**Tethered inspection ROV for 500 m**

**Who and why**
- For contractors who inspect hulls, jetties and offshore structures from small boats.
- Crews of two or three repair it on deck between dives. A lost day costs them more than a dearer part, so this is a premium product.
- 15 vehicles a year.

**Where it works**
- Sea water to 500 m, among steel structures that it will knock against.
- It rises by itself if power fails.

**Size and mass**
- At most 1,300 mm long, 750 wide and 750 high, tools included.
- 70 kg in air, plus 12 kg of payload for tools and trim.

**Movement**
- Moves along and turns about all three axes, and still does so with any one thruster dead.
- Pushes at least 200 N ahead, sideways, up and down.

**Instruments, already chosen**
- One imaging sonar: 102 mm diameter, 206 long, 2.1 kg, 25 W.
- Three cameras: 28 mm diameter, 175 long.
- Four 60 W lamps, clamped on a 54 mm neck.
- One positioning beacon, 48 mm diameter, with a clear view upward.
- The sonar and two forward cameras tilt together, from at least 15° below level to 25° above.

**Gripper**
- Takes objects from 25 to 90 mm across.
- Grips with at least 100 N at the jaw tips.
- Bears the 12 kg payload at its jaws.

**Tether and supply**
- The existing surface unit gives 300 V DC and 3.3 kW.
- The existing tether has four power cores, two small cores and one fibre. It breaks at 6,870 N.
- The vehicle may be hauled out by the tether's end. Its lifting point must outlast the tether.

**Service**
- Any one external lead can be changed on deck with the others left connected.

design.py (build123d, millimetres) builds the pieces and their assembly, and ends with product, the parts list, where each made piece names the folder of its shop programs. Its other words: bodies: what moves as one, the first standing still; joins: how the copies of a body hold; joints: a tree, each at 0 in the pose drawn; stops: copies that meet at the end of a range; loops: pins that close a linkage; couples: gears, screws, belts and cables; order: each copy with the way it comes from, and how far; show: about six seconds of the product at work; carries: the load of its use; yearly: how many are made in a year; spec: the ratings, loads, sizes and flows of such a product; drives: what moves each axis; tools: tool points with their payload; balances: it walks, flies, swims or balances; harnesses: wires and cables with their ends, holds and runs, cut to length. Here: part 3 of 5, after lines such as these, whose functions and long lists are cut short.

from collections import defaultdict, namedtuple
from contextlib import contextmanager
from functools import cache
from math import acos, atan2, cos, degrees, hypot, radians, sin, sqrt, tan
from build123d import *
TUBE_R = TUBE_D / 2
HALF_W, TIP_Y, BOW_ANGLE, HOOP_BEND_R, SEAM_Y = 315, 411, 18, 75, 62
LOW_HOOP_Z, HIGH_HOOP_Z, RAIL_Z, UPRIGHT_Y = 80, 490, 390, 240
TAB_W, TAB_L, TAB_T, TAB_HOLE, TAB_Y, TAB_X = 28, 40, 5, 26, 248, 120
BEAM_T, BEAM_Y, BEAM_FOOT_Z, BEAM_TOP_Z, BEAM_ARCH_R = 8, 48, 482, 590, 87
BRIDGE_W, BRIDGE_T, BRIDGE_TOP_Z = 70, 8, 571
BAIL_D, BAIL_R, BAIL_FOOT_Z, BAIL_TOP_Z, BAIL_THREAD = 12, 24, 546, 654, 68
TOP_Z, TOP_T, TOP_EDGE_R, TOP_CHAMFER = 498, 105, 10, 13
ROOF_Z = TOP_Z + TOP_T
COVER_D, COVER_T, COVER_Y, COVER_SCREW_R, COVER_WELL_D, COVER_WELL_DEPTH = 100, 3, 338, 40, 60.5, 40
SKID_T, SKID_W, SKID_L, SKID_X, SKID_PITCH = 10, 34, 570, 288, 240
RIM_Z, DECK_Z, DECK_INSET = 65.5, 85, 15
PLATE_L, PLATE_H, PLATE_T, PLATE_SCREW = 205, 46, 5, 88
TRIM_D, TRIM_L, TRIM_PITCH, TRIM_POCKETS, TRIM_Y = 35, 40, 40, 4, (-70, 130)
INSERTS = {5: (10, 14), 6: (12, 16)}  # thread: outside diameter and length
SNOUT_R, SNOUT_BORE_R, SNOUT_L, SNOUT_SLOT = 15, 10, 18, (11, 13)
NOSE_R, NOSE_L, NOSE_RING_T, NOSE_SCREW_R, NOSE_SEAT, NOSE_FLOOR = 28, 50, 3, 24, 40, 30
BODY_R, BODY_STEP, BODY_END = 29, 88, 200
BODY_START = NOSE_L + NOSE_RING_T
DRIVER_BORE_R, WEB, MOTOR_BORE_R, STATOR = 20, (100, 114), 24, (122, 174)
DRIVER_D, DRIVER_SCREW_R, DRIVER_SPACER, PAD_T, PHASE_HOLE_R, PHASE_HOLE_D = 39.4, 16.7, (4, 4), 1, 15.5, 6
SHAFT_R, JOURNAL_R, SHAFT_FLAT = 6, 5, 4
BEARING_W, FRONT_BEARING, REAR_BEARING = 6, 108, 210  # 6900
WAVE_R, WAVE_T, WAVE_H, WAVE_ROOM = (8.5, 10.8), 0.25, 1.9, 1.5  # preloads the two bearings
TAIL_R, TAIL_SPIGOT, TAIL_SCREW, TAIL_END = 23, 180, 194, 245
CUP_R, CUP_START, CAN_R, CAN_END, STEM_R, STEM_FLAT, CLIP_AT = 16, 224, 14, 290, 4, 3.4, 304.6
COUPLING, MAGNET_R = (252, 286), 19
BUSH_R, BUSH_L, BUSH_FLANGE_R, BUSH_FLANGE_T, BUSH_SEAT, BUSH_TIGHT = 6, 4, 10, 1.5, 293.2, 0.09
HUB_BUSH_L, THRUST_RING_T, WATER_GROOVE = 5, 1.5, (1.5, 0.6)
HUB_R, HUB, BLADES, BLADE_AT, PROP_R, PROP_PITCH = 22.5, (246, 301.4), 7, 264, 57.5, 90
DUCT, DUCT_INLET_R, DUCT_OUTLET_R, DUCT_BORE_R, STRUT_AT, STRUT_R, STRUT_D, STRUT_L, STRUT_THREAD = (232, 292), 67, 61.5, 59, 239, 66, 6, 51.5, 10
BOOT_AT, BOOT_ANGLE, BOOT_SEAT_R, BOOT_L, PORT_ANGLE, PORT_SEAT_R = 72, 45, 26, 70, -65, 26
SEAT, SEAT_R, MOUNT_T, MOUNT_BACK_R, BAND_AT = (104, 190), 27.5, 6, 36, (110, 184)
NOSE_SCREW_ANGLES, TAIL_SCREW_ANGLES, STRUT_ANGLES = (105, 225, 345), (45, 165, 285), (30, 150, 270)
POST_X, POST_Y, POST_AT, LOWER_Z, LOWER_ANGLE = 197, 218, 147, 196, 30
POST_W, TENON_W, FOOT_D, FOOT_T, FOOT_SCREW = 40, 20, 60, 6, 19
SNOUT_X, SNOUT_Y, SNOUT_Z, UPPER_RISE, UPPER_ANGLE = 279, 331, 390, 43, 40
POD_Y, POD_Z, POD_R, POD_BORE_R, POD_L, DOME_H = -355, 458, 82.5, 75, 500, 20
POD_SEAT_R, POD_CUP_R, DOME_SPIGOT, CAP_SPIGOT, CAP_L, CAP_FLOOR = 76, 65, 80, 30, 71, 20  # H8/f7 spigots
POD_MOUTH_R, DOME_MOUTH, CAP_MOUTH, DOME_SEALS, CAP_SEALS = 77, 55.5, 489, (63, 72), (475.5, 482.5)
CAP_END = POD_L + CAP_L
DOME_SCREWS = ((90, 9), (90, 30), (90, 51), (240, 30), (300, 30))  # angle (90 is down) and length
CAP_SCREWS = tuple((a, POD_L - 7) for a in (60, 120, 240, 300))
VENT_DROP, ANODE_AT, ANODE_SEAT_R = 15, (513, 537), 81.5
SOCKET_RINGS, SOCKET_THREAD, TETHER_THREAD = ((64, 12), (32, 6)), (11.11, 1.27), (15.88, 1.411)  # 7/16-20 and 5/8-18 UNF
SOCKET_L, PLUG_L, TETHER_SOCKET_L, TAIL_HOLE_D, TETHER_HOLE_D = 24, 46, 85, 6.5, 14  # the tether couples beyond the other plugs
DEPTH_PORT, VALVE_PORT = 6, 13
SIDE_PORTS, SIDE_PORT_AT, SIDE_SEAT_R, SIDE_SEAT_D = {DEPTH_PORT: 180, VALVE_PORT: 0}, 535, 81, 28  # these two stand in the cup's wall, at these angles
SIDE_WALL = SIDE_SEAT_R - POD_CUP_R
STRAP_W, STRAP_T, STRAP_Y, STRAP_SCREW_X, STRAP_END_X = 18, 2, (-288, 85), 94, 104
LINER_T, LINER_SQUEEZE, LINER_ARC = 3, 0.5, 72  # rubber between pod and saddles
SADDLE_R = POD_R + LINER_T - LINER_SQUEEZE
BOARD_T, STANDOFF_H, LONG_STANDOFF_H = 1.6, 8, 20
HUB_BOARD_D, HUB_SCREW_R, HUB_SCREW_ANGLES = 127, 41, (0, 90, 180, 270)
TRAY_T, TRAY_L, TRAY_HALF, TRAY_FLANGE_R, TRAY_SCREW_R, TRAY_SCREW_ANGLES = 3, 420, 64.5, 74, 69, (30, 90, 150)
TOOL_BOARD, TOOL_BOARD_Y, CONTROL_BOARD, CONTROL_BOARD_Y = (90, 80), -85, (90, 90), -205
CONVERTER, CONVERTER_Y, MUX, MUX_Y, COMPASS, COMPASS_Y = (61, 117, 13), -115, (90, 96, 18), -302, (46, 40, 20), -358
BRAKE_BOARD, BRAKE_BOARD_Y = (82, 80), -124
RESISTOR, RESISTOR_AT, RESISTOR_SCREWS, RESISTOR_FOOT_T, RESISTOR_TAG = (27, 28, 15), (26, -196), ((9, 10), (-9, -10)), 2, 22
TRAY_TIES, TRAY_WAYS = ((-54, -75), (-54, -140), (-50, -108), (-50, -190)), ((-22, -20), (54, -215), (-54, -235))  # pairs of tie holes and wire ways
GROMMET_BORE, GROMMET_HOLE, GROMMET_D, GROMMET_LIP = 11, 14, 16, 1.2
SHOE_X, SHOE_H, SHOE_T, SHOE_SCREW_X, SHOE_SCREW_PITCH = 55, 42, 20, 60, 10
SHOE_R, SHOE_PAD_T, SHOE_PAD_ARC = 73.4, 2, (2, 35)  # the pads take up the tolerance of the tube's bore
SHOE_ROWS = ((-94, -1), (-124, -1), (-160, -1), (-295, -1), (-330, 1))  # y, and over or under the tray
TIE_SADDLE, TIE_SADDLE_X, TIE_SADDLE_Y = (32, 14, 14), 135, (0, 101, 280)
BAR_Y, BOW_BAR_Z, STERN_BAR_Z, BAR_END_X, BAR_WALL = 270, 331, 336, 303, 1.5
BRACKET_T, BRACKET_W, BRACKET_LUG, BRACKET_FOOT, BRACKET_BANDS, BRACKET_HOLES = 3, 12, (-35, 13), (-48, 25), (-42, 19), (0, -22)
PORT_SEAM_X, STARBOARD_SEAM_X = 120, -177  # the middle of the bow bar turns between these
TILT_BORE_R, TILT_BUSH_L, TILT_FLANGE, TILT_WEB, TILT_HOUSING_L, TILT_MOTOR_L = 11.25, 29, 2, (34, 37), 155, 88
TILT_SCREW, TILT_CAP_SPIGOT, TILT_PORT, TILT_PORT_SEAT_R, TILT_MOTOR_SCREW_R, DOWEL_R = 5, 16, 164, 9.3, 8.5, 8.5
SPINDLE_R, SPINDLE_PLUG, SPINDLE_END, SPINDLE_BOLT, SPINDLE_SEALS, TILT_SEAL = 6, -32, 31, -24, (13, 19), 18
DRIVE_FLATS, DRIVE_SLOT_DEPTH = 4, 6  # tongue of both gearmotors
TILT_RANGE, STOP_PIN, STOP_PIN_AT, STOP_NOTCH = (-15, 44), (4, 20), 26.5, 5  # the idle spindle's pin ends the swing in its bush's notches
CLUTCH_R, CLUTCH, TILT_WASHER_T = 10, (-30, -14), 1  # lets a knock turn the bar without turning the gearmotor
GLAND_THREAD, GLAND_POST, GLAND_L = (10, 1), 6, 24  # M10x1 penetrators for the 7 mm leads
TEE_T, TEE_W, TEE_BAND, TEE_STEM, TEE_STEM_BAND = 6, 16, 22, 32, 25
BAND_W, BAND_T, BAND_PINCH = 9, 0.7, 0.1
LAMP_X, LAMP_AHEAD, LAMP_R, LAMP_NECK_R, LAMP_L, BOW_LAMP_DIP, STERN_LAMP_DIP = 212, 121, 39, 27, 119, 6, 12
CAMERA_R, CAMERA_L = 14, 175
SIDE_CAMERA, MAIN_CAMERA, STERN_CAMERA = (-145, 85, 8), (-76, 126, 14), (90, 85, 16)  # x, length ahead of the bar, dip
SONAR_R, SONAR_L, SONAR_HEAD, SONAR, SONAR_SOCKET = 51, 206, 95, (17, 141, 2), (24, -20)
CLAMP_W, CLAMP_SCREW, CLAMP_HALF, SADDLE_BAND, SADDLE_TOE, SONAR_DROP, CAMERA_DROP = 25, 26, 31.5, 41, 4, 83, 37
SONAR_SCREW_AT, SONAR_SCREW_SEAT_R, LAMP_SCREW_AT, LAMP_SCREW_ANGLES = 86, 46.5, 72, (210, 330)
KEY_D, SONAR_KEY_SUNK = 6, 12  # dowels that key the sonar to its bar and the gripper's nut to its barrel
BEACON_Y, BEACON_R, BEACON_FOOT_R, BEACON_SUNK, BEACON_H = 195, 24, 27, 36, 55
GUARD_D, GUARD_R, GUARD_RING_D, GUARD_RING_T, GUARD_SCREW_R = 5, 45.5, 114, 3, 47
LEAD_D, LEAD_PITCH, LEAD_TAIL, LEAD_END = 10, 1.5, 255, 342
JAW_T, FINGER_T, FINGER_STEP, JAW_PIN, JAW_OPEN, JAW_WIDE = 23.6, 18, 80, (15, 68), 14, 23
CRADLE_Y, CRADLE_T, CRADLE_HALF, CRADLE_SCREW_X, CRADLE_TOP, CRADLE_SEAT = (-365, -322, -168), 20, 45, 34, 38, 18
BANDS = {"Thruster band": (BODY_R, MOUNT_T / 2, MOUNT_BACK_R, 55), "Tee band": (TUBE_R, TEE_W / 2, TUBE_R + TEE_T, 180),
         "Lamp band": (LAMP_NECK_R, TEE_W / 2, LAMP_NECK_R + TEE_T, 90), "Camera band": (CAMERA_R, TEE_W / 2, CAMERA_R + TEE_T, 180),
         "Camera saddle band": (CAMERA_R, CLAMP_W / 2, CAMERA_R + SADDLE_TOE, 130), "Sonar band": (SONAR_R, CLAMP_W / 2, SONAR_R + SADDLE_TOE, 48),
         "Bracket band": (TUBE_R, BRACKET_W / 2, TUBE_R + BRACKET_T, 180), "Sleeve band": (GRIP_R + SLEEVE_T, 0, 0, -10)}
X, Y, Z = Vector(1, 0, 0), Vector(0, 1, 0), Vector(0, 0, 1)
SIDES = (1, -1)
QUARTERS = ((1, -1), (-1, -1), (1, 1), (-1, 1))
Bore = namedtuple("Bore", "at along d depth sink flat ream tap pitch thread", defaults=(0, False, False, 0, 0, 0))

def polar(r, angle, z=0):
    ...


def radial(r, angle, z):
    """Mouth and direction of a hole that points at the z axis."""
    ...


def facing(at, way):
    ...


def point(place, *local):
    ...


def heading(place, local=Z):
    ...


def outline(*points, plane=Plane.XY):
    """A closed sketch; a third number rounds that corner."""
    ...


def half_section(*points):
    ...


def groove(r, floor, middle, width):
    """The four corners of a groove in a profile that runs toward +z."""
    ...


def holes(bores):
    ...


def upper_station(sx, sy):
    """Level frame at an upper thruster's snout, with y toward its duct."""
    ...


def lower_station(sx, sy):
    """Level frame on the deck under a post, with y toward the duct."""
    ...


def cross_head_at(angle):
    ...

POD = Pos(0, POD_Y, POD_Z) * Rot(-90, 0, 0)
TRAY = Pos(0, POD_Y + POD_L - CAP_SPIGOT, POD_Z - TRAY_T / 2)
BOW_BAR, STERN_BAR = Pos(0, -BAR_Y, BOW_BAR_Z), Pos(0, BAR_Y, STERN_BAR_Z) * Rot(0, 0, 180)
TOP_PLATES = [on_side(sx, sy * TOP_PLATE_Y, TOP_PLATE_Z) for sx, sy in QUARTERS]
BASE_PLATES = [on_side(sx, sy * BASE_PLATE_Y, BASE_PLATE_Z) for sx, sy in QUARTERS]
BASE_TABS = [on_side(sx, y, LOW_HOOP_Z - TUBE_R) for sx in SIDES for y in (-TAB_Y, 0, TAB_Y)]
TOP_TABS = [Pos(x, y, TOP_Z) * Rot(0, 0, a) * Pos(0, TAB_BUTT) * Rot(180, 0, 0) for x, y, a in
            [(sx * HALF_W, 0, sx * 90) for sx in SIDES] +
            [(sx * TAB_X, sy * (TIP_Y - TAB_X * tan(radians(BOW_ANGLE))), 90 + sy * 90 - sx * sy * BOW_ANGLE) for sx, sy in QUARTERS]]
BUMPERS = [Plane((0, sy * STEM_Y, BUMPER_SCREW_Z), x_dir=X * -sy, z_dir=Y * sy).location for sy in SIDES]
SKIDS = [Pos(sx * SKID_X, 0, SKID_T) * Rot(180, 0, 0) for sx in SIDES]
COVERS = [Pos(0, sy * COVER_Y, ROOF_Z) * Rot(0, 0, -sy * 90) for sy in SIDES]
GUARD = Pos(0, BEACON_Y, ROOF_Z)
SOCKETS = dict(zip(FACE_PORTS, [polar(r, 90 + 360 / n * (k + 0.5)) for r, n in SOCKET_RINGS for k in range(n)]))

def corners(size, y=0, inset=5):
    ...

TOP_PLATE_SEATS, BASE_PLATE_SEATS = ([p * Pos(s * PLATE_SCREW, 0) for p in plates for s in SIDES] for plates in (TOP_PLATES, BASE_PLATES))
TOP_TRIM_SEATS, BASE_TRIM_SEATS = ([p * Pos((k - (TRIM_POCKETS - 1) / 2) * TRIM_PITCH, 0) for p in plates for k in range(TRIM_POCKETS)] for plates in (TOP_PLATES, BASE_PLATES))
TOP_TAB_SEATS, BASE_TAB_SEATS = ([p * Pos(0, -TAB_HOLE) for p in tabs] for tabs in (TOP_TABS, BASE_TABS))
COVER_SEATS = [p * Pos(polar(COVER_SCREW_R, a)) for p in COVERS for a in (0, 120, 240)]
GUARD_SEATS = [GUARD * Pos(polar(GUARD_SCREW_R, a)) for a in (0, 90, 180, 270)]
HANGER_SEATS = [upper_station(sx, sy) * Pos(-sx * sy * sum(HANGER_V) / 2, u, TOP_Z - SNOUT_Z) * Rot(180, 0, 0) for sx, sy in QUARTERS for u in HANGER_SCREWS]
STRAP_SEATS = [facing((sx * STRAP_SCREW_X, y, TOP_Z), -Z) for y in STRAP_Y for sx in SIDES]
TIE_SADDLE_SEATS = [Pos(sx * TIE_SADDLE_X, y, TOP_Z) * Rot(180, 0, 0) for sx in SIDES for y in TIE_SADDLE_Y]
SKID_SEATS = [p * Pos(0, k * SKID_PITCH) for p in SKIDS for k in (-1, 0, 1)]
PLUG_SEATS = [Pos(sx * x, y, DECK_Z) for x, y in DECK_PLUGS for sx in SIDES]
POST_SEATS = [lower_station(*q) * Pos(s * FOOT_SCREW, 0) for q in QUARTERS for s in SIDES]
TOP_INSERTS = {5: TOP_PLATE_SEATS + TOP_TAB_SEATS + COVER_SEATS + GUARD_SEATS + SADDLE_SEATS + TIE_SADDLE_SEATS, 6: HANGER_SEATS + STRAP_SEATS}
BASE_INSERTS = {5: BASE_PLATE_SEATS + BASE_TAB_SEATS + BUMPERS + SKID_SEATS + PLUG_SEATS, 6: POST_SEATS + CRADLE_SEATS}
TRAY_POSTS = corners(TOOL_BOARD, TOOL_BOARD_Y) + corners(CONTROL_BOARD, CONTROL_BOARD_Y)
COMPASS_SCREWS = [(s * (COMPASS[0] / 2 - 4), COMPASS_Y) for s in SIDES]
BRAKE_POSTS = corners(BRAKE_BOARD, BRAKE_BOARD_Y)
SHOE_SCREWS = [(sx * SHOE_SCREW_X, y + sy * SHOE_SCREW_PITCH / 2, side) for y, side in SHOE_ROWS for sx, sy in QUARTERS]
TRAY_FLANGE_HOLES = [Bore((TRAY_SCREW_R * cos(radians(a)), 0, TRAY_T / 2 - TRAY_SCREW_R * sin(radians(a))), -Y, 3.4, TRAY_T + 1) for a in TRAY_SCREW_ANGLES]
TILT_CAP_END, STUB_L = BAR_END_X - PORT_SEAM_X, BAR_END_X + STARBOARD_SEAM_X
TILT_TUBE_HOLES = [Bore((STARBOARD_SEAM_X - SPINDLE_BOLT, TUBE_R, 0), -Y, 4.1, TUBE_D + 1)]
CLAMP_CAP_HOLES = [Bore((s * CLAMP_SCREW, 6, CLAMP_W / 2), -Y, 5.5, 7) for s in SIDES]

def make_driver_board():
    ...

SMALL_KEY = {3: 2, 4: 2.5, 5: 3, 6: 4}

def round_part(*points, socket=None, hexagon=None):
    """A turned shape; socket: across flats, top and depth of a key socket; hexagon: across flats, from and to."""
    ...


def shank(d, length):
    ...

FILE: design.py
@cache
def make_nut(d, flats, height, collar=0):
    top = [(0.47 * flats, height), (0.4 * flats, height + collar), (d / 2, height + collar)] if collar else [(d / 2, height)]
    return round_part((d / 2, 0), (0.6 * flats, 0), (0.6 * flats, height), *top, hexagon=(flats, 0, height))


@cache
def make_cap_nut():
    return round_part((2, 0), (4.2, 0), (4.2, 17), (3.4, 17), (3.4, 21, 3), (0, 21), (0, 15), (2, 15), hexagon=(7, 0, 17))


@cache
def make_ring(bore, outside, height):
    return round_part((bore / 2, 0), (outside / 2, 0), (outside / 2, height), (bore / 2, height))


@cache
def make_inner_race():
    return round_part((5, 0), (6.9, 0), *groove(6.9, 6.2, BEARING_W / 2, 1.2), (6.9, BEARING_W), (5, BEARING_W))


@cache
def make_outer_race():
    return round_part((11, 0), (7.2, 0), *groove(7.2, 6.4, BEARING_W / 2, 1), (7.2, BEARING_W), (11, BEARING_W))


@cache
def make_grommet():
    r, lip, top = GROMMET_BORE / 2, GROMMET_D / 2, TRAY_T + GROMMET_LIP
    return round_part((r, -GROMMET_LIP), (lip, -GROMMET_LIP), *groove(lip, GROMMET_HOLE / 2, TRAY_T / 2, TRAY_T), (lip, top), (r, top))


@cache
def make_o_ring(bore, cord):
    with BuildPart() as ring:
        Torus((bore + cord) / 2, cord / 2)
    return ring.part


@cache
def make_e_clip():
    with BuildPart() as clip:
        add(make_ring(6, 12, 0.7))
        Box(10, 5.2, 2, align=(Align.MIN, Align.CENTER, Align.CENTER), mode=Mode.SUBTRACT)
    return clip.part


@cache
def make_insert(m):
    d, length = INSERTS[m]
    return round_part((m / 2, -length), (d / 2 - 0.6, -length), (d / 2 - 0.05, 0.6 - length), (d / 2 - 0.05, 0), (m / 2, 0))


@cache
def make_standoff(height):
    return round_part(*shank(3, 5), (1.5, 0), (3.3, 0), (3.3, height), (1.5, height), (1.5, height - 6), (0, height - 6), hexagon=(5.5, 0, height))


@cache
def make_plug_screw(d, length, head_d, head_h, key):
    return round_part(*shank(d, length), (d / 2, 0), (head_d / 2, 0), (head_d / 2, head_h, 1), (0, head_h), socket=(key, head_h, 2))


@cache
def make_band(r, half, back):
    """A worm-drive band drawn tight round a cylinder and a strip that lies on its +x side."""
    def hull(grow):
        with BuildSketch() as loop:
            if half:
                a = atan2(half + grow, back + grow) + acos((r + grow) / hypot(half + grow, back + grow))
                x, y = (r + grow) * cos(a), (r + grow) * sin(a)
                with BuildLine():
                    Polyline((x, -y), (back + grow, -half - grow), (back + grow, half + grow), (x, y))
                    ThreePointArc((x, y), (-r - grow, 0), (x, -y))
                make_face()
            else:
                Circle(r + grow)
        return loop.sketch

    with BuildPart() as band:
        extrude(hull(BAND_T - BAND_PINCH) - hull(-BAND_PINCH), BAND_W / 2, both=True)
    return band.part


@cache
def make_band_lock():
    """Housing and worm screw; it stands on the band, which runs along y."""
    with BuildPart() as lock:
        Box(7, 12, 3, align=(Align.CENTER, Align.CENTER, Align.MIN))
        with Locations(Pos(0, 0, 3.9) * Rot(90, 0, 0)):
            add(round_part((0, -7), (3.8, -7), (3.8, 7), (2.5, 7), (2.5, 8), (3.8, 8), (3.8, 12), (0, 12), hexagon=(6.5, 8, 12)))
    return lock.part


@cache
def make_liner():
    with BuildPart() as liner:
        with BuildSketch(Plane.XZ):
            with Locations((SADDLE_R - LINER_T / 2, CRADLE_T / 2)):
                Rectangle(LINER_T, CRADLE_T)
        revolve(axis=Axis.Z, revolution_arc=LINER_ARC)
    return liner.part


@cache
def make_stator():
    length = STATOR[1] - STATOR[0]
    return round_part((14, 0), (MOTOR_BORE_R - 0.02, 0), (MOTOR_BORE_R - 0.02, length - 6), (22, length - 6), (22, length, 3), (14, length, 3))


@cache
def make_inner_magnet():
    with BuildPart() as magnet:
        add(make_ring(2 * JOURNAL_R - 0.15, 2 * CAN_R - 3, COUPLING[1] - COUPLING[0]))
        with Locations((SHAFT_FLAT + 0.03, 0)):
            Box(2, 8, COUPLING[1] - COUPLING[0], align=(Align.MIN, Align.CENTER, Align.MIN))
    return magnet.part


@cache
def make_outer_magnet():
    with BuildPart() as magnet:
        add(make_ring(2 * CAN_R + 0.9, 2 * MAGNET_R, COUPLING[1] - COUPLING[0]))
        with GridLocations(0, 2 * MAGNET_R, 1, 2):
            Box(3.4, 2.4, 100, mode=Mode.SUBTRACT)
    return magnet.part


@cache
def make_propeller_bush():
    """Two in each hub, whose grooved flanges take the thrust ahead and astern on a film of water"""
    r = BUSH_R + BUSH_TIGHT / 2
    with BuildPart() as bush:
        revolve(half_section((STEM_R, -BUSH_FLANGE_T), (BUSH_FLANGE_R, -BUSH_FLANGE_T), (BUSH_FLANGE_R, 0), (r, 0), (r, BUSH_L - 0.5), (BUSH_R - 0.3, BUSH_L),
                             (STEM_R, BUSH_L)), Axis.Z)
        with Locations((0, 0, -BUSH_FLANGE_T)), PolarLocations(BUSH_R, 3):
            Box(BUSH_FLANGE_R, WATER_GROOVE[0], 2 * WATER_GROOVE[1], mode=Mode.SUBTRACT)
    return bush.part

@cache
def make_thrust_ring():
    with BuildPart() as ring:
        add(make_ring(2 * STEM_R + 0.1, 2 * BUSH_FLANGE_R, THRUST_RING_T))
        with Locations((STEM_FLAT + 0.05, 0)):
            Box(2, 6, THRUST_RING_T, align=(Align.MIN, Align.CENTER, Align.MIN))
    return ring.part


@cache
def make_wave_washer():
    """Three waves, at their free height."""
    swing = (WAVE_H - WAVE_T) / 2
    with BuildPart() as wave:
        for a in range(0, 121, 20):
            with BuildSketch(Plane(Z * swing * cos(radians(3 * a)), x_dir=polar(1, a), z_dir=polar(1, a - 90))):
                with Locations((sum(WAVE_R) / 2, 0)):
                    Rectangle(WAVE_R[1] - WAVE_R[0], WAVE_T)
        loft(ruled=True)
    with BuildPart() as washer:
        with PolarLocations(0, 3):
            add(wave.part)
    return washer.part


@cache
def make_thermal_pad():
    with BuildPart() as pad:
        extrude(make_driver_board().faces().sort_by(Axis.Z)[0], PAD_T, dir=Z)
        with GridLocations(0, 2 * DRIVER_SCREW_R + 2, 1, 2):
            Hole(DRIVER_SPACER[0] / 2 + 1.1)
    return pad.part


@cache
def make_shoe_pad():
    with BuildPart() as pad:
        with BuildSketch(Plane.XZ):
            with Locations((SHOE_R + SHOE_PAD_T / 2, SHOE_T / 2)):
                Rectangle(SHOE_PAD_T, SHOE_T)
        revolve(axis=Axis.Z, revolution_arc=SHOE_PAD_ARC[1] - SHOE_PAD_ARC[0])
    return pad.part


BOOT_POST = BOOT_SEAT_R - DRIVER_BORE_R  # flush with the bore, so that the driver board passes it


@cache
def make_boot():
    return round_part((0, -BOOT_POST), (5, -BOOT_POST), (5, 0), (9, 0), (9, 22, 30), (5.5, BOOT_L), (0, BOOT_L))


@cache
def make_gland():
    r = GLAND_THREAD[0] / 2
    return round_part((0, -GLAND_POST), (r, -GLAND_POST), (r, 0), (8, 0), (8, 10), (6.8, 10), (6.8, 18), (5.5, GLAND_L), (0, GLAND_L), hexagon=(14, 0, 10))


def bulkhead_body(thread_d, flats, r, length, post=CAP_FLOOR):
    return round_part((0, -post), (thread_d / 2, -post), (thread_d / 2, 0), (0.57 * flats, 0), (0.57 * flats, 6), (r, 6), (r, length), (0, length), hexagon=(flats, 0, 6))


@cache
def make_socket():
    return bulkhead_body(SOCKET_THREAD[0], 19, 7.75, SOCKET_L)


@cache
def make_short_fitting():
    return bulkhead_body(SOCKET_THREAD[0], 19, 9, 16, SIDE_WALL)


@cache
def make_tether_socket():
    return bulkhead_body(TETHER_THREAD[0], 26, 12.5, TETHER_SOCKET_L)


@cache
def make_cable_plug():
    return round_part((0, 0), (7.75, 0), (7.75, -12), (10.5, -12), (10.5, 20), (7.75, 23), (7.75, 32), (5, PLUG_L), (0, PLUG_L))


LEAD_PLUG_L, STUD_L, PLUG_COLLAR = 60, 14, 32


@cache
def make_locking_sleeve():
    return round_part((7.75, 0), (11, 0), (11, 26), (9.5, 30), (9.5, 38), (6.6, 38), (6.6, PLUG_COLLAR), (7.75, PLUG_COLLAR))


@cache
def make_lead_plug():
    return round_part((0, STUD_L), (7.6, STUD_L), (7.6, PLUG_COLLAR), (6.5, PLUG_COLLAR), (6.5, 42), (4.5, LEAD_PLUG_L), (0, LEAD_PLUG_L))


ELBOW_AT, ELBOW_L = 22, 36


@cache
def make_elbow_plug():
    with BuildPart() as plug:
        add(round_part((0, STUD_L), (7.75, STUD_L), (7.75, 0), (11, 0), (11, ELBOW_AT + 10, 4), (0, ELBOW_AT + 10)))
        with Locations(Pos(0, 0, ELBOW_AT) * Rot(0, 90, 0)):
            Cone(7, 5.5, ELBOW_L, align=(Align.CENTER, Align.CENTER, Align.MIN))
    return plug.part


@cache
def make_lamp():
    body = LAMP_R - 2
    return round_part((0, 12), (27, 12), (29, 5), (34, 0), (LAMP_R, 0, 2), (LAMP_R, 26), (body, 27), *[p for z in (36, 50, 58, 66) for p in groove(body, body - 2, z, 2.5)],
                      (body, 76), (LAMP_NECK_R, 88), (LAMP_NECK_R, LAMP_L, 5), (7.75, LAMP_L), (7.75, LAMP_L + STUD_L), (0, LAMP_L + STUD_L))


@cache
def make_led_array():
    with BuildPart() as leds:
        add(round_part((3, 8), (26.5, 8), (26.5, 12), (3, 12)))
        with Locations((0, 0, 8)):
            for r, count in ((10.5, 6), (20.5, 12)):
                with PolarLocations(r, count):
                    Cone(5.5, 1.5, 5, mode=Mode.SUBTRACT)
    return leds.part


@cache
def make_camera():
    r = CAMERA_R
    return round_part((0, 6), (10.5, 6), (10.5, 1), (11.5, 0), (r, 0, 1), *[p for z in (10, 20, 32) for p in groove(r, r - 0.8, z, 2)], (r, CAMERA_L, 2),
                      (7.75, CAMERA_L), (7.75, CAMERA_L + STUD_L), (0, CAMERA_L + STUD_L))


@cache
def make_camera_window():
    return round_part((0, 3), (10.45, 3), (10.45, 6), (0, 6))


@cache
def make_sonar():
    def plan(inset, y):
        half = SONAR_R - 2 - inset
        return outline((-half, inset, half - 1), (half, inset, half - 1), (half, SONAR_HEAD), (-half, SONAR_HEAD), plane=Plane.XZ.offset(-y))

    with BuildPart() as sonar:
        extrude(plan(0, 0), 43, both=True)
        fillet([e for e in sonar.edges() if abs(e.center().Y) > 42 and e.center().Z < SONAR_HEAD - 1], 9)
        Cylinder(SONAR_R + 3, 2 * SONAR_HEAD, mode=Mode.INTERSECT)
        for y, depth in ((-7, 70), (26, 52)):  # the two transducer windows
            with Locations((0, y, 0)):
                Box(3 * SONAR_R, 15, 2 * depth, mode=Mode.SUBTRACT)
            extrude(plan(12, y), 7.5, both=True)
        add(round_part((0, SONAR_HEAD - 12), (42, SONAR_HEAD - 12), (SONAR_R, SONAR_HEAD - 2, 4), (SONAR_R, SONAR_L, 6), (0, SONAR_L)))
        with Locations((0, 0, SONAR_HEAD + 13)):  # the seam between head and body
            add(make_ring(2 * SONAR_R - 1.6, 2 * SONAR_R + 2, 1.2), mode=Mode.SUBTRACT)
        add(holes([Bore(*radial(SONAR_R, a, SONAR_SCREW_AT), 10, SONAR_R - SONAR_SCREW_SEAT_R, flat=True) for a in (0, 180)]), mode=Mode.SUBTRACT)
        with Locations((*SONAR_SOCKET, SONAR_L)):
            Cylinder(7.75, 2 * STUD_L)
    return sonar.part


@cache
def make_screw_head(d):
    return round_part((0, 0), (0.95 * d, 0), (0.95 * d, 0.1 * d), (0.76 * d, 0.36 * d), (0.45 * d, 0.55 * d), (0, 0.55 * d), socket=(SMALL_KEY[d], 0.55 * d, 0.33 * d))


@cache
def make_resistor():
    length, width, height = RESISTOR
    with BuildPart() as resistor:
        Box(length, width, RESISTOR_FOOT_T, align=(Align.CENTER, Align.CENTER, Align.MIN))
        extrude(outline((-7, 0), (7, 0), (7, height, 5), (-7, height, 5), plane=Plane.YZ), length / 2, both=True)
        with Locations((0, 0, height / 2)):
            Cylinder(1.2, 2 * RESISTOR_TAG, rotation=(0, 90, 0))
        with Locations(*RESISTOR_SCREWS):
            Hole(1.6)
    return resistor.part


@cache
def make_beacon():
    return round_part((0, -BEACON_SUNK), (BEACON_FOOT_R, -BEACON_SUNK, 2), (BEACON_FOOT_R, 0), (BEACON_R, 0), (BEACON_R, BEACON_H - 4, 5), (0, BEACON_H - 4))


@cache
def make_gearmotor(d, length, screw):
    """Face on z = 0, body toward -z."""
    with BuildPart() as motor:
        add(round_part((0, -length), (d / 2, -length, 1), (d / 2, 0), (4.98, 0), (4.98, 2), (3.05, 2), (3.05, -6), (0, -6)))
        with PolarLocations(TILT_MOTOR_SCREW_R, 3):
            Hole(screw / 2, 5)
    return motor.part


@cache
def make_gearmotor_shaft(length):
    with BuildPart() as shaft:
        add(round_part((0, -6), (3, -6), (3, length - 0.4), (2.6, length), (0, length)))
        with Locations(*[(0, s * (DRIVE_FLATS / 2 + 2), length) for s in SIDES]):
            Box(8, 4, 2 * DRIVE_SLOT_DEPTH, mode=Mode.SUBTRACT)
    return shaft.part


@cache
def make_module(size, screws, ear, ports=()):
    """A cased module with a mounting ear of that thickness at each screw, and sockets in its aft face."""
    with BuildPart() as module:
        with BuildSketch():
            RectangleRounded(*size[:2], 2)
        extrude(amount=size[2])
        if screws:
            with Locations(*[(x, y, ear) for x, y in screws]):
                Box(12, 12, size[2], align=(Align.CENTER, Align.CENTER, Align.MIN), mode=Mode.SUBTRACT)
                Hole(1.7)
        for x, width, height in ports:
            with Locations((-x, size[1] / 2, size[2] / 2)):
                Box(width, 2 * height, height, mode=Mode.SUBTRACT)
    return module.part


@cache
def make_tie_saddle():
    length, width, height = TIE_SADDLE
    with BuildPart() as saddle:
        extrude(outline((-width / 2, 0), (width / 2, 0), (width / 2, height, 2), (-width / 2, height, 2), plane=Plane.YZ), length / 2, both=True)
        with Locations((0, 0, height - 5)):
            Box(length, 6, 4, mode=Mode.SUBTRACT)
        with Locations((0, 0, height)):
            CounterBoreHole(2.75, 5, height - 3)
    return saddle.part


@cache
def make_dowel(d, length):
    return round_part((0, 0), (0.4 * d, 0), (d / 2, 0.1 * d), (d / 2, length - 0.1 * d), (0.4 * d, length), (0, length))


# ---------------------------------------------------------------- the vehicle, in its order of assembly
# Screws, struts, the push rod and plain nuts go into metal with thread locker. Every "glue" is epoxy or retaining compound,
# but for the parts that are sold self-adhesive. Bearing journals are k5 and dowels m6; both stand at their nominal size
AT, BODIES, JOINS, ORDER = defaultdict(list), {"vehicle": []}, [], []
JOINTS, DRIVES, COUPLES, LOOPS, THRUSTERS, LEADS = [], [], [], [], {}, {}
BENCHES = [ORDER]


def place(name, at, body=None, **joins):
    AT[name].append(at)
    copy = f"{name}-{len(AT[name])}"
    if body:
        BODIES.setdefault(body, []).append(copy)
    JOINS.extend([copy, other, how] for how, others in joins.items() for other in ([others] if isinstance(others, str) else others))
    return copy


def put(copies, at, way, travel):
    how = {} if way is None else {"in_place": way} if isinstance(way, str) else {"from": list(heading(at, way)), "travel": travel}
    BENCHES[-1].append({"put": copies, **how})
    return copies


def fit(name, at, way=Z, travel=40, body=None, **joins):
    """One copy and its step; way is in the piece's own axes."""
    return put([place(name, at, body, **joins)], at, way, travel)[0]


def fit_each(name, places, lift=0, way=Z, travel=30, body=None, **joins):
    return [fit(name, at * Pos(0, 0, lift), way, travel, body, **joins) for at in places]


@contextmanager
def bench(name, *path):
    """What is built aside, and the moves that lead from its place outward."""
    BENCHES.append([])
    yield
    ORDER.append({"group": name, "steps": BENCHES.pop()})
    BENCHES[-1].append({"put": ["@" + name], "path": [list(move) for move in path]})


def band(name, at, centre, axis, toward, held, body=None):
    at, (r, *_, angle) = at * Plane(Vector(centre), x_dir=toward, z_dir=axis).location, BANDS[name]
    fit(name, at, "wound", body=body, clamp=held)
    fit("Band lock", at * Rot(0, 0, angle) * Pos(r + BAND_T - BAND_PINCH, 0) * Rot(0, 90, 0), Z, 10, body)  # it comes threaded on its band


def around(at, r, spots):
    return [at * facing(polar(r, a, z), polar(1, a)) for a, z in spots]


def bearing(size, at, way, travel, body, shaft):
    return put([place(f"Bearing {size} inner ring", at, body, press=shaft), place(f"Bearing {size} outer ring", at)], at, way, travel)[1]


def hinge(name, moves, at, on="vehicle", **words):
    JOINTS.append({"name": name, "type": "hinge", "on": on, "moves": moves, "at": list(at.position), "axis": list(heading(at)), **words})


def weld_frame():
    """TIG-welded by hand in a jig. Each tube vents through the last 3 mm of its seam, which is closed cold and dye-tested."""
    def hoop(z, under):
        share = len(under) // 2
        first = fit("Hoop half", Pos(0, 0, z), Z if under else None, weld=under[:share])
        return [first, fit("Hoop half", Pos(0, 0, z) * Rot(0, 0, 180), weld=[first, *under[share:]])]

    def half_at(at):
        return int(at.position.Y > -SEAM_Y * at.position.X / HALF_W)

    low = hoop(LOW_HOOP_Z, [])
    standing = [Pos(sx * HALF_W, sy * UPRIGHT_Y, (LOW_HOOP_Z + HIGH_HOOP_Z) / 2) * Rot(0, 0, 90 - 90 * sx) for sx, sy in QUARTERS]
    uprights = [fit("Upright", at, weld=low[0]) for at in standing[:2]]
    for k, sx in enumerate(SIDES):
        rail = fit("Side rail", Pos(sx * HALF_W, 0, RAIL_Z) * Rot(0, 0, 90 - 90 * sx) * Rot(-90, 0, 0), Z * sx, weld=uprights[k])
        uprights.append(fit("Upright", standing[2 + k], Z, 350, weld=[low[1], rail]))
    posts = [fit_each("Hoop post", [Pos(sx * HALF_W, s * BEAM_Y, (RAIL_Z + HIGH_HOOP_Z) / 2) * Rot(0, 0, 90 - 90 * sx) for s in SIDES], weld=f"Side rail-{k}")
             for k, sx in enumerate(SIDES, 1)]
    high = hoop(HIGH_HOOP_Z, [*uprights[:2], *posts[1], *uprights[2:], *posts[0]])  # the seams leave both posts of a side under one half
    beams = []
    for s, *under in zip(SIDES, *posts):
        beams.append(fit("Cross member", Pos(0, s * BEAM_Y + BEAM_T / 2) * Rot(90, 0, 0), Y, 120, weld=[*high, *under]))
        ORDER[-1]["turn"] = {"at": [0, s * BEAM_Y, HIGH_HOOP_Z], "axis": [0, 0, 1], "angle": 12}
    fit("Bridge", Pos(0, 0, BRIDGE_TOP_Z - BRIDGE_T), weld=beams)
    for at in BASE_TABS:
        fit("Float tab", at, -Y, 20, weld=low[half_at(at)])
    for at in TOP_TABS:
        fit("Float tab", at, -Y, 20, weld=high[half_at(at)])


def dress_float(foam, inserts, trim, plates, seats):
    for m in inserts:
        fit_each(f"Float insert M{m}", inserts[m], glue=foam)
    fit_each("Trim weight", [at for at in trim if TRIM_Y[0] < at.position.Y < TRIM_Y[1]], travel=60)  # mostly aft, against sonar and gripper
    fit_each("Side plate", plates)
    fit_each("Sunk screw M5x16", seats, PLATE_T)


def fit_floats():
    with bench("base float", Z * -120):
        dress_float(fit("Base float", Pos(), None), BASE_INSERTS, BASE_TRIM_SEATS, BASE_PLATES, BASE_PLATE_SEATS)
        fit_each("Skid", SKIDS)
        fit_each("Sunk screw M5x20", SKID_SEATS, SKID_T - 1)
        fit_each("Bumper", BUMPERS)
        fit_each("Sunk screw M5x20", BUMPERS, SKID_T)
        fit_each("Deck plug", PLUG_SEATS)
    fit_each("Sunk screw M5x16", BASE_TAB_SEATS, TAB_T)
    with bench("top float", Z * 150):
        dress_float(fit("Top float", Pos(0, 0, TOP_Z), None), TOP_INSERTS, TOP_TRIM_SEATS, TOP_PLATES, TOP_PLATE_SEATS)
        fit_each("Top cover", COVERS)
        fit_each("Button screw M5x12", COVER_SEATS, COVER_T)
        fit_each("Tie saddle", TIE_SADDLE_SEATS)
        fit_each("Button screw M5x12", TIE_SADDLE_SEATS, 3)
        fit("Beacon", GUARD, Z, 60)
        with bench("beacon guard", Z * 90):
            ring = fit("Guard ring", GUARD, None)
            inner = fit("Inner guard arch", GUARD * Rot(0, 0, 45), weld=ring)
            fit("Outer guard arch", GUARD * Rot(0, 0, -45), Z, 80, weld=[ring, inner])
        fit_each("Button screw M5x12", GUARD_SEATS, GUARD_RING_T)
        for y in STRAP_Y:
            at = Pos(0, y + CRADLE_T / 2, POD_Z) * Rot(90, 0, 0)
            block = fit("Pod saddle", at, -Y, 80)
            fit("Sunk screw M5x20", facing((0, y, POD_Z + SADDLE_R + 1), -Z), Z, 80)
            fit("Saddle liner", at * Rot(0, 0, 90 - LINER_ARC / 2), polar(-1, LINER_ARC / 2), 80, glue=block)
    fit_each("Sunk screw M5x16", TOP_TAB_SEATS, TAB_T, travel=200)
    legs = [Pos(0, s * BAIL_R, ROOF_Z) for s in SIDES]
    fit_each("Bail sleeve", legs, travel=50)
    with bench("bail", Z * 90):
        fit("Lifting bail", Pos(0, 0, BAIL_FOOT_Z), None)
        fit_each("Thin nut M12", legs, 2.5, -Z, 80)
        fit_each("Washer M12", legs, 0, -Z, 80)
    fit_each("Lock nut M12", [facing((0, s * BAIL_R, BRIDGE_TOP_Z - BRIDGE_T), -Z) for s in SIDES])


def fit_thruster(name, snout, axis, seat, boot, hand, fit_mount, *path):
    """Built and banded to its mount on the bench. The boot leaves midway between the directions seat and boot."""
    at = Plane(snout, x_dir=seat if seat.cross(boot).dot(axis) > 0 else boot, z_dir=axis).location
    rotor, screw, flip = f"{name} rotor", f"{name} propeller", Rot(180, 0, 0)
    board_at = at * Rot(0, 0, BOOT_ANGLE) * Pos(0, 0, WEB[0]) * flip
    boot_at, port_at = (around(at, r, [(a, BOOT_AT)])[0] for r, a in ((BOOT_SEAT_R, BOOT_ANGLE), (PORT_SEAT_R, PORT_ANGLE)))
    with bench(f"{name} thruster", *path):
        housing = fit("Thruster housing", at, None)
        stator = fit("Thruster stator", at * Pos(0, 0, STATOR[0]), Z, 100, glue=housing)
        fit("Thermal pad", board_at, Z, 70, glue=housing)
        boot = fit("Cable boot", boot_at)
        # The leads reach out of the mouth: they are soldered, trimmed and sealed with silicone there, and lie in a loop once the board is in.
        posts = [board_at * Pos(0, s * DRIVER_SCREW_R) for s in SIDES]
        with bench(f"{name} driver", axis * -70):
            board = fit("Driver board", board_at * Pos(0, 0, DRIVER_SPACER[1]), None)
            fit_each("Board spacer", posts, way=-Z, glue=board)
        fit_each("Cap screw M2.5x12", posts, DRIVER_SPACER[1] + BOARD_T, travel=70)
        with bench(f"{name} shaft", axis * 120):
            shaft = fit("Thruster shaft", at, None, body=rotor)
            magnets = fit("Thruster rotor", at * Pos(0, 0, STATOR[0] + 3), -Z, 80, rotor, glue=shaft)
            front = bearing(6900, at * Pos(0, 0, FRONT_BEARING), -Z, 20, rotor, shaft)
            bearing(6900, at * Pos(0, 0, REAR_BEARING), Z, 90, rotor, shaft)
        with bench(f"{name} tail", axis * 120):
            tail = fit("Thruster tail", at, None)
            fit("O-ring 45x2", at * Pos(0, 0, TAIL_SPIGOT + 5), -Z)
            fit("Wave washer", at * Pos(0, 0, REAR_BEARING + BEARING_W + WAVE_ROOM / 2), -Z, 60)
        JOINS.append([front, housing, "press"])
        fit_each("Sunk screw M3x10", around(at, BODY_R - 0.24, [(a, TAIL_SCREW) for a in TAIL_SCREW_ANGLES]))
        inner = fit("Inner coupling magnet", at * Pos(0, 0, COUPLING[0]), Z, 50, rotor, glue=shaft)
        with bench(f"{name} cup", axis * 80):
            fit("Barrier cup", at, None)
            fit("O-ring 29x2", at * Pos(0, 0, CUP_START + 5), -Z)
        fit("Duct", at, Z, 90)
        fit_each("Duct strut", around(at, STRUT_R, [(a, STRUT_AT) for a in STRUT_ANGLES]), travel=70)
        fit("Thrust ring", at * Pos(0, 0, CAN_END))
        with bench(f"{name} propeller", axis * 80):
            prop = fit(f"{hand} propeller", at, None, body=screw)
            fit_each("Propeller bush", [at * Pos(0, 0, BUSH_SEAT), at * Pos(0, 0, HUB[1]) * flip], 0, -Z, 70, screw, press=prop)
            outer = fit("Outer coupling magnet", at * Pos(0, 0, COUPLING[0]), -Z, 50, screw, glue=prop)  # both on a mandrel through the bushes
            fit("Hub bush", at * Pos(0, 0, HUB[0]), -Z, 50, screw, glue=prop)
        fit("Thrust ring", at * Pos(0, 0, CLIP_AT - THRUST_RING_T))
        fit("Propeller clip", at * Pos(0, 0, CLIP_AT), -X, 90)
        fit("Vacuum plug M6", port_at)
        with bench(f"{name} nose", axis * -40):
            fit("Thruster nose", at, None)
            fit("Relief valve", at * Pos(0, 0, SNOUT_L) * flip)
            fit("Nose ring", at * Pos(0, 0, NOSE_L))
            fit("O-ring 37x2", at * Pos(0, 0, BODY_START + 5))
        fit_each("Cap screw M3x20", [at * Pos(polar(NOSE_SCREW_R, a, NOSE_SEAT)) * flip for a in NOSE_SCREW_ANGLES], travel=70)
        mount = fit_mount()
        for s in BAND_AT:
            band("Thruster band", Pos(), snout + axis * s, axis * (1 if seat.cross(heading(boot_at)).dot(axis) > 0 else -1), seat, [housing, mount])
    hinge(name, rotor, at)
    hinge(screw, screw, at * Pos(0, 0, CAN_END))
    COUPLES.append({"follows": screw, "drive": name, "ratio": 1, "between": [outer, inner]})
    DRIVES.append({"joint": name, "by": [stator, magnets], "rated": 1.7, "peak": 2.3, "speed": 21600})
    THRUSTERS[name] = (at, stator, board, boot, boot_at)
    LEADS[name] = (boot, boot_at * Pos(0, 0, BOOT_L))


def corner_name(sx, sy):
    return f"{'port' if sx > 0 else 'starboard'} {'aft' if sy > 0 else 'bow'}"


def fit_upper_thrusters():
    for sx, sy in QUARTERS:
        at, hand = upper_station(sx, sy) * Rot(UPPER_RISE, 0, 0), "Right" if sx * sy < 0 else "Left"
        fit_thruster(f"upper {corner_name(sx, sy)}", at.position, heading(at, Y), heading(at, X) * (-sx * sy), heading(at, -Z), hand,
                     lambda: fit(f"{hand} hanger", upper_station(sx, sy), X * (-sx * sy), 90), Z * -60, X * (-sx * 5), Z * -130, Y * (sy * 450))
    fit_each("Cap screw M6x20", HANGER_SEATS, MOUNT_T, travel=200)


def fit_post(sx, sy):
    with bench(f"{corner_name(sx, sy)} post", Z * -60):
        foot = fit("Post foot", lower_station(sx, sy), None)
        return fit("Post blade", lower_station(sx, sy) * Plane.YZ.offset(-MOUNT_T / 2).location, Y, weld=foot)


def fit_lower_thrusters():
    for sx, sy in QUARTERS:
        at = lower_station(sx, sy)
        fit_thruster(f"lower {corner_name(sx, sy)}", point(at, 0, -POST_AT, LOWER_Z - DECK_Z), heading(at, Y), -Z, heading(at, X) * sx,
                     "Left" if sx * sy < 0 else "Right", lambda: fit_post(sx, sy), Z * 30, X * (-sx * 60), Y * (sy * 450))
    for at in POST_SEATS:
        aside = at.position - min((lower_station(*q).position for q in QUARTERS), key=lambda p: (p - at.position).length)
        for name, lift in (("Washer M6", FOOT_T), ("Cap screw M6x20", FOOT_T + 1.6)):
            ORDER.append({"put": [place(name, at * Pos(0, 0, lift))], "path": [[0, 0, 25], list(aside), [0, -at.position.Y, 0], [2 * at.position.X, 0, 0]]})


SOCKET_PLACES = {k: POD * Pos(p + Z * CAP_END) for k, p in SOCKETS.items()}
SIDE_PLACES = dict(zip(SIDE_PORTS, around(POD, SIDE_SEAT_R, [(a, SIDE_PORT_AT) for a in SIDE_PORTS.values()])))
# The lower half of the cap carries the 300 V, on sockets that take no other plug; the upper half carries 24 V and signals
FITTINGS = {**{k: "Thruster socket" if round(p.Y) > 0 else "Bulkhead socket" for k, p in SOCKETS.items()}, DEPTH_PORT: "Depth sensor", VALVE_PORT: "Pod relief valve"}
MATES = {"Thruster socket": "Thruster plug", "Bulkhead socket": "Cable plug"}
HUB_BOARD = POD * Pos(0, 0, CAP_END - CAP_FLOOR - LONG_STANDOFF_H) * Rot(180, 0, 0)
UNDER_TRAY = TRAY * Rot(0, 180, 0)
RESISTOR_PLACE = UNDER_TRAY * Pos(-RESISTOR_AT[0], RESISTOR_AT[1])
MODULE_EAR, LEAK_PROBE, DESICCANT, DESICCANT_Y = 5, (20, 12, 6), (70, 36, 14), -400
LEAK_PROBE_AT = TRAY * Pos(-16, -TRAY_T, -61) * Rot(90, 0, 0)  # at the bottom of the pod, by the sockets
PORTS, PLUGS, HUB_SCREWS, TRAY_SCREWS = {}, {}, [], []

def fit_pod():
    with bench("pod", Z * -110, Y * -750):
        fit("Pod cap", POD, None)
        fit("Tether socket", POD * Pos(0, 0, CAP_END), Z, 70)  # first, while a spanner swings on the bare face
        for k, at in {**SOCKET_PLACES, **SIDE_PLACES}.items():
            PORTS[k] = fit(FITTINGS[k], at, Z, 60)
        posts = [HUB_BOARD * Pos(polar(HUB_SCREW_R, a)) for a in HUB_SCREW_ANGLES]
        fit_each("Long standoff", posts, -LONG_STANDOFF_H, travel=90)
        fit("Distribution board", HUB_BOARD, Z, 90)
        HUB_SCREWS.extend(fit_each("Cap screw M3x6", posts, BOARD_T, travel=90))
        fit_each("O-ring 147x3", [POD * Pos(0, 0, z) for z in CAP_SEALS[::-1]], way=-Z)
        with bench("tray", Y * -60):
            tray = fit("Board tray", TRAY, None)
            fit_each("Grommet", [TRAY * Pos(*p) for p in TRAY_WAYS])
            for name, size, y in (("Power converter", CONVERTER, CONVERTER_Y), ("Fibre multiplexer", MUX, MUX_Y)):
                fit(name, UNDER_TRAY * Pos(0, y))
                fit_each("Cap screw M3x8", [UNDER_TRAY * Pos(*p) for p in corners(size, y)], MODULE_EAR)
            fit("Brake resistor", RESISTOR_PLACE)
            fit_each("Cap screw M3x6", [RESISTOR_PLACE * Pos(*p) for p in RESISTOR_SCREWS], RESISTOR_FOOT_T)
            posts = [UNDER_TRAY * Pos(*p) for p in BRAKE_POSTS]
            fit_each("Long standoff", posts)
            fit("Brake board", UNDER_TRAY * Pos(0, BRAKE_BOARD_Y, LONG_STANDOFF_H))
            fit_each("Cap screw M3x6", posts, LONG_STANDOFF_H + BOARD_T)
            posts = [TRAY * Pos(*p, TRAY_T) for p in TRAY_POSTS]
            fit_each("Standoff", posts)
            fit("Tool board", TRAY * Pos(0, TOOL_BOARD_Y, TRAY_T + STANDOFF_H))
            fit("Control board", TRAY * Pos(0, CONTROL_BOARD_Y, TRAY_T + STANDOFF_H))
            fit_each("Cap screw M3x6", posts, STANDOFF_H + BOARD_T)
            fit("Attitude sensor", TRAY * Pos(0, COMPASS_Y, TRAY_T))
            fit_each("Cap screw M3x8", [TRAY * Pos(*p, TRAY_T) for p in COMPASS_SCREWS], MODULE_EAR)
            for y, side in SHOE_ROWS:
                for sx in SIDES:
                    at = TRAY * Plane((0, y, TRAY_T / 2), x_dir=X * sx, z_dir=Y * (-sx * side)).location * Pos(0, 0, -SHOE_T / 2)
                    shoe = fit("Tray shoe", at, X, 30)
                    fit("Shoe pad", at * Rot(0, 0, SHOE_PAD_ARC[0]), X, 30, glue=shoe)
            fit_each("Cap screw M3x10", [TRAY * facing((x, y, TRAY_T / 2), Z * -side) for x, y, side in SHOE_SCREWS], TRAY_T / 2)
            fit("Leak probe", LEAK_PROBE_AT, Z, 20, glue=tray)
            fit("Desiccant pack", TRAY * Pos(0, DESICCANT_Y, TRAY_T), glue=tray)
        TRAY_SCREWS.extend(fit_each("Cap screw M3x10", [TRAY * facing(h.at, -Y) for h in TRAY_FLANGE_HOLES], TRAY_T, travel=15))
        fit("Pod tube", POD, -Z, 500)
        with bench("dome", Y * -110):
            fit("Pod dome", POD, None)
            fit_each("O-ring 147x3", [POD * Pos(0, 0, z) for z in DOME_SEALS])
        fit_each("Cap screw M4x12", around(POD, POD_R, DOME_SCREWS + CAP_SCREWS))
        fit("Vacuum plug M5", POD * facing((0, VENT_DROP, -DOME_H), -Z))
        fit_each("Anode", around(POD, ANODE_SEAT_R, [(90, z) for z in ANODE_AT]))
    for y in STRAP_Y:
        fit("Pod strap", Pos(0, y, POD_Z), -Z, 130)
    fit_each("Washer M6", STRAP_SEATS, STRAP_T)
    fit_each("Cap screw M6x16", STRAP_SEATS, STRAP_T + 1.6)
    # Any one plug unscrews and draws aft past the others, inside the float's trough.
    for k, at in sorted(SOCKET_PLACES.items(), key=lambda socket: (round(SOCKETS[socket[0]].length, 1), -socket[1].position.Z)):
        PLUGS[k] = place(MATES[FITTINGS[k]], at * Pos(0, 0, SOCKET_L))
        ORDER.append({"put": [PLUGS[k]], "path": [[0, TETHER_SOCKET_L, 0], [0, 0, RAIL_Z - at.position.Z], [0, 170, 0]]})


def on_bar(bar, x, ahead, dip, rise):
    """The mount's frame on the bar, and the instrument's: origin in its front face, z toward its plug."""
    mount = bar * Pos(x, 0) * Rot(dip, 0, 0)
    return mount, mount * Pos(0, -ahead, rise) * Rot(-90, 0, 0)


def fit_tee(mount, side, tube, body=None):
    tee = fit("Tee bracket", mount * Rot(0, 90 - 90 * side, 0) * Pos(0, 0, TUBE_R), body=body)
    for s in SIDES:
        band("Tee band", mount, (s * TEE_BAND, 0, 0), X * -side, Z * side, [tee, tube], body)
    return tee


def fit_lead_plug(name, at, body=None):
    plug = fit("Lead plug", at, Z, 20, body)
    fit("Locking sleeve", at, Z, 70, body)
    LEADS[name] = (plug, at * Pos(0, 0, LEAD_PLUG_L))


def fit_lamp(name, bar, sx, dip, tube):
    mount, at = on_bar(bar, sx * LAMP_X, LAMP_AHEAD, dip, TUBE_R + TEE_T + LAMP_NECK_R)
    tee = fit_tee(mount, 1, tube)
    heads = [place("Lamp screw", seat) for seat in around(at, LAMP_R - 2, [(a, LAMP_SCREW_AT) for a in LAMP_SCREW_ANGLES])]
    lamp = put([place("Lamp", at), place("Lamp LED array", at), *heads], at, -Z, 60)[0]
    band("Lamp band", at, (0, 0, LAMP_AHEAD - TEE_STEM_BAND), Z * sx, Y, [lamp, tee])
    fit_lead_plug(name, at * Pos(0, 0, LAMP_L))


def fit_camera(name, at, body):
    camera = put([place("Camera", at, body), place("Camera window", at, body)], at, Y, 40)[0]
    fit_lead_plug(name, at * Pos(0, 0, CAMERA_L), body)
    return camera


def fit_hung_camera(name, bar, spot, tube, body=None):
    mount, at = on_bar(bar, *spot, -(TUBE_R + TEE_T + CAMERA_R))
    tee = fit_tee(mount, -1, tube, body)
    band("Camera band", at, (0, 0, spot[1] - TEE_STEM_BAND), Z, -Y, [fit_camera(name, at, body), tee], body)


def fit_bar_clamp(saddle_name, mount, tube, keyed=False):
    at = mount * Plane.YZ.offset(-CLAMP_W / 2).location
    if keyed:
        with bench("keyed saddle", heading(mount) * -60):
            block = fit(saddle_name, at, None, body="tilt", clamp=tube)
            fit("Dowel 6x32", mount * Pos(0, 0, -TUBE_R - SONAR_KEY_SUNK), body="tilt", press=block)  # the tube's far wall keeps it in
    else:
        block = fit(saddle_name, at, -Y, body="tilt", clamp=tube)
    fit("Clamp cap", at, Y, body="tilt", clamp=tube)
    fit_each("Cap screw M5x20", [at * facing(h.at, Y) for h in CLAMP_CAP_HOLES], body="tilt")
    return block


def fit_brackets(bar):
    brackets = []
    for sx, name in zip(SIDES, ("Port bar bracket", "Starboard bar bracket")):
        brackets.append(fit(name, bar * Pos(sx * BAR_END_X, 0), X * sx))
        end = bar * facing(X * (sx * (BAR_END_X + BRACKET_T)), X * sx)
        fit("Washer M6", end)
        fit("Cap screw M6x12", end * Pos(0, 0, 1.6))
    return brackets


def band_brackets(bar, brackets, uprights):
    for sx, bracket, upright in zip(SIDES, brackets, uprights):
        for z in BRACKET_BANDS:
            band("Bracket band", bar, (sx * HALF_W, BAR_Y - UPRIGHT_Y, z), Z * sx, -Y, [bracket, upright])


def fit_drive_journal(at):
    """Returns the tolerance ring, over which the tilt tube is pressed."""
    with bench("drive bush", heading(at) * -50):
        fit("Tilt bush", at, None)
        fit("O-ring 20x1.5", at * Pos(0, 0, TILT_SEAL))
    fit_each("Button screw M3x5", around(at, TUBE_R, [(a, TILT_SCREW) for a in (90, 270)]))
    with bench("drive spindle", heading(at) * -60):
        spindle = fit("Tilt spindle", at, None, body="tilt")
        fit("Tilt thrust washer", at * Pos(0, 0, -TILT_FLANGE - TILT_WASHER_T), Z, 50, "tilt")  # the sea presses the spindle on it with 570 N
        fit_each("O-ring 9.5x1.5", [at * Pos(0, 0, z) for z in SPINDLE_SEALS], body="tilt")
        return fit("Tolerance ring", at * Pos(0, 0, CLUTCH[0]), -Z, 30, "tilt", press=spindle)


def fit_idle_journal(at):
    with bench("idle journal", heading(at) * -60):
        fit("Tilt bush", at, None)
        spindle = fit("Idle spindle", at, -Z, 60, "tilt")
        fit("Dowel 4x20", at * facing((-STOP_PIN[1] / 2, 0, STOP_PIN_AT), X), Z, 30, "tilt", press=spindle)
    fit_each("Button screw M3x5", around(at, TUBE_R, [(a, TILT_SCREW) for a in (90, 270)]))


TILT_DRIVE = BOW_BAR * Pos(PORT_SEAM_X, 0) * Rot(0, 90, 0)


def fit_bow_bar():
    drive, idle = TILT_DRIVE, BOW_BAR * Pos(STARBOARD_SEAM_X, 0) * Rot(0, 0, 180) * Rot(0, 90, 0)
    with bench("bow bar", Y * -20, Z * -8, Y * -400):
        housing = fit("Tilt housing", drive, None)
        face = drive * Pos(0, 0, TILT_WEB[1]) * Rot(180, 0, 0)
        motor = put([place("Tilt gearmotor", face), place("Tilt gearmotor shaft", face, "tilt")], face, -Z, 160)
        fit_each("Cap screw M2x6", [face * Pos(polar(TILT_MOTOR_SCREW_R, a)) for a in (0, 120, 240)], TILT_WEB[1] - TILT_WEB[0], travel=60)
        clutch = fit_drive_journal(drive)
        with bench("tilt end cap", X * 50):
            cap = fit("Tilt end cap", drive, None)
            fit("O-ring 20x1.5", drive * Pos(0, 0, TILT_HOUSING_L - TILT_CAP_SPIGOT + 4), -Z)
            fit("Dowel 3x10", drive * Pos(DOWEL_R, 0, TILT_CAP_END - 6), press=cap)
        gland_at = around(drive, TILT_PORT_SEAT_R, [(90, TILT_PORT)])[0]
        LEADS["tilt"] = (fit("Cable gland", gland_at), gland_at * Pos(0, 0, GLAND_L))
        fit_each("Button screw M3x5", around(drive, TUBE_R, [(a, TILT_HOUSING_L - TILT_SCREW) for a in (0, 180)]))
        tube = fit("Tilt tube", BOW_BAR, -X, 60, "tilt", press=clutch)
        with bench("bar stub", X * -60):
            stub = fit("Bar stub", idle, None)
            fit("Dowel 3x10", idle * Pos(DOWEL_R, 0, STUB_L - 6), press=stub)
            fit_idle_journal(idle)
        for h in TILT_TUBE_HOLES:
            fit("Button screw M4x30", BOW_BAR * facing((h.at[0], -TUBE_R, 0), -Y), Z, 50, "tilt")
            fit("Lock nut M4", BOW_BAR * facing(h.at, Y), body="tilt")
        brackets = fit_brackets(BOW_BAR)
        fit_lamp("port bow lamp", BOW_BAR, 1, BOW_LAMP_DIP, housing)
        fit_lamp("starboard bow lamp", BOW_BAR, -1, BOW_LAMP_DIP, stub)
        fit_hung_camera("side camera", BOW_BAR, SIDE_CAMERA, tube, "tilt")
        mount, at = on_bar(BOW_BAR, *MAIN_CAMERA, -CAMERA_DROP)
        held = [fit_bar_clamp("Camera saddle", mount, tube), fit_camera("main camera", at, "tilt")]
        for s in SIDES:
            band("Camera saddle band", at, (0, 0, MAIN_CAMERA[1] + s * SADDLE_BAND), Z, -Y, held, "tilt")
        mount, at = on_bar(BOW_BAR, *SONAR, -SONAR_DROP)
        heads = [place("Sonar screw", seat, "tilt") for seat in around(at, SONAR_SCREW_SEAT_R, [(a, SONAR_SCREW_AT) for a in (0, 180)])]
        held = [fit_bar_clamp("Sonar saddle", mount, tube, keyed=True), put([place("Sonar", at, "tilt"), *heads], at, Y, 40)[0]]
        for s in SIDES:
            band("Sonar band", at, (0, 0, SONAR[1] + s * SADDLE_BAND), Z, -Y, held, "tilt")
        at = at * Pos(*SONAR_SOCKET, SONAR_L)
        LEADS["sonar"] = (fit("Elbow plug", at, Z, 30, "tilt"), at * facing((ELBOW_L, 0, ELBOW_AT), X))
    band_brackets(BOW_BAR, brackets, ("Upright-1", "Upright-2"))
    # The encoder's count is set at the lower stop, at each start and after the tolerance ring has slipped.
    hinge("camera tilt", "tilt", BOW_BAR * Rot(0, -90, 0), range=list(TILT_RANGE))
    DRIVES.append({"joint": "camera tilt", "by": motor, "rated": 3.4, "peak": 4.2, "speed": 22})  # the peak is its bridge's limit of 0.32 A


def fit_stern_bar():
    with bench("stern bar", Y * 20, Z * -25, Y * 400):
        tube = fit("Stern tube", STERN_BAR, None)
        fit_each("Bar plug", [STERN_BAR * facing(X * (sx * BAR_END_X), X * sx) for sx in SIDES], weld=tube)
        brackets = fit_brackets(STERN_BAR)
        fit_lamp("starboard aft lamp", STERN_BAR, 1, STERN_LAMP_DIP, tube)
        fit_lamp("port aft lamp", STERN_BAR, -1, STERN_LAMP_DIP, tube)
        fit_hung_camera("stern camera", STERN_BAR, STERN_CAMERA, tube)
    band_brackets(STERN_BAR, brackets, ("Upright-4", "Upright-3"))


ROD_RANGE = [cross_head_at(a) - cross_head_at(JAW_OPEN) for a in (0, JAW_WIDE)]
SCREW_RANGE = [360 * v / LEAD_PITCH for v in ROD_RANGE]
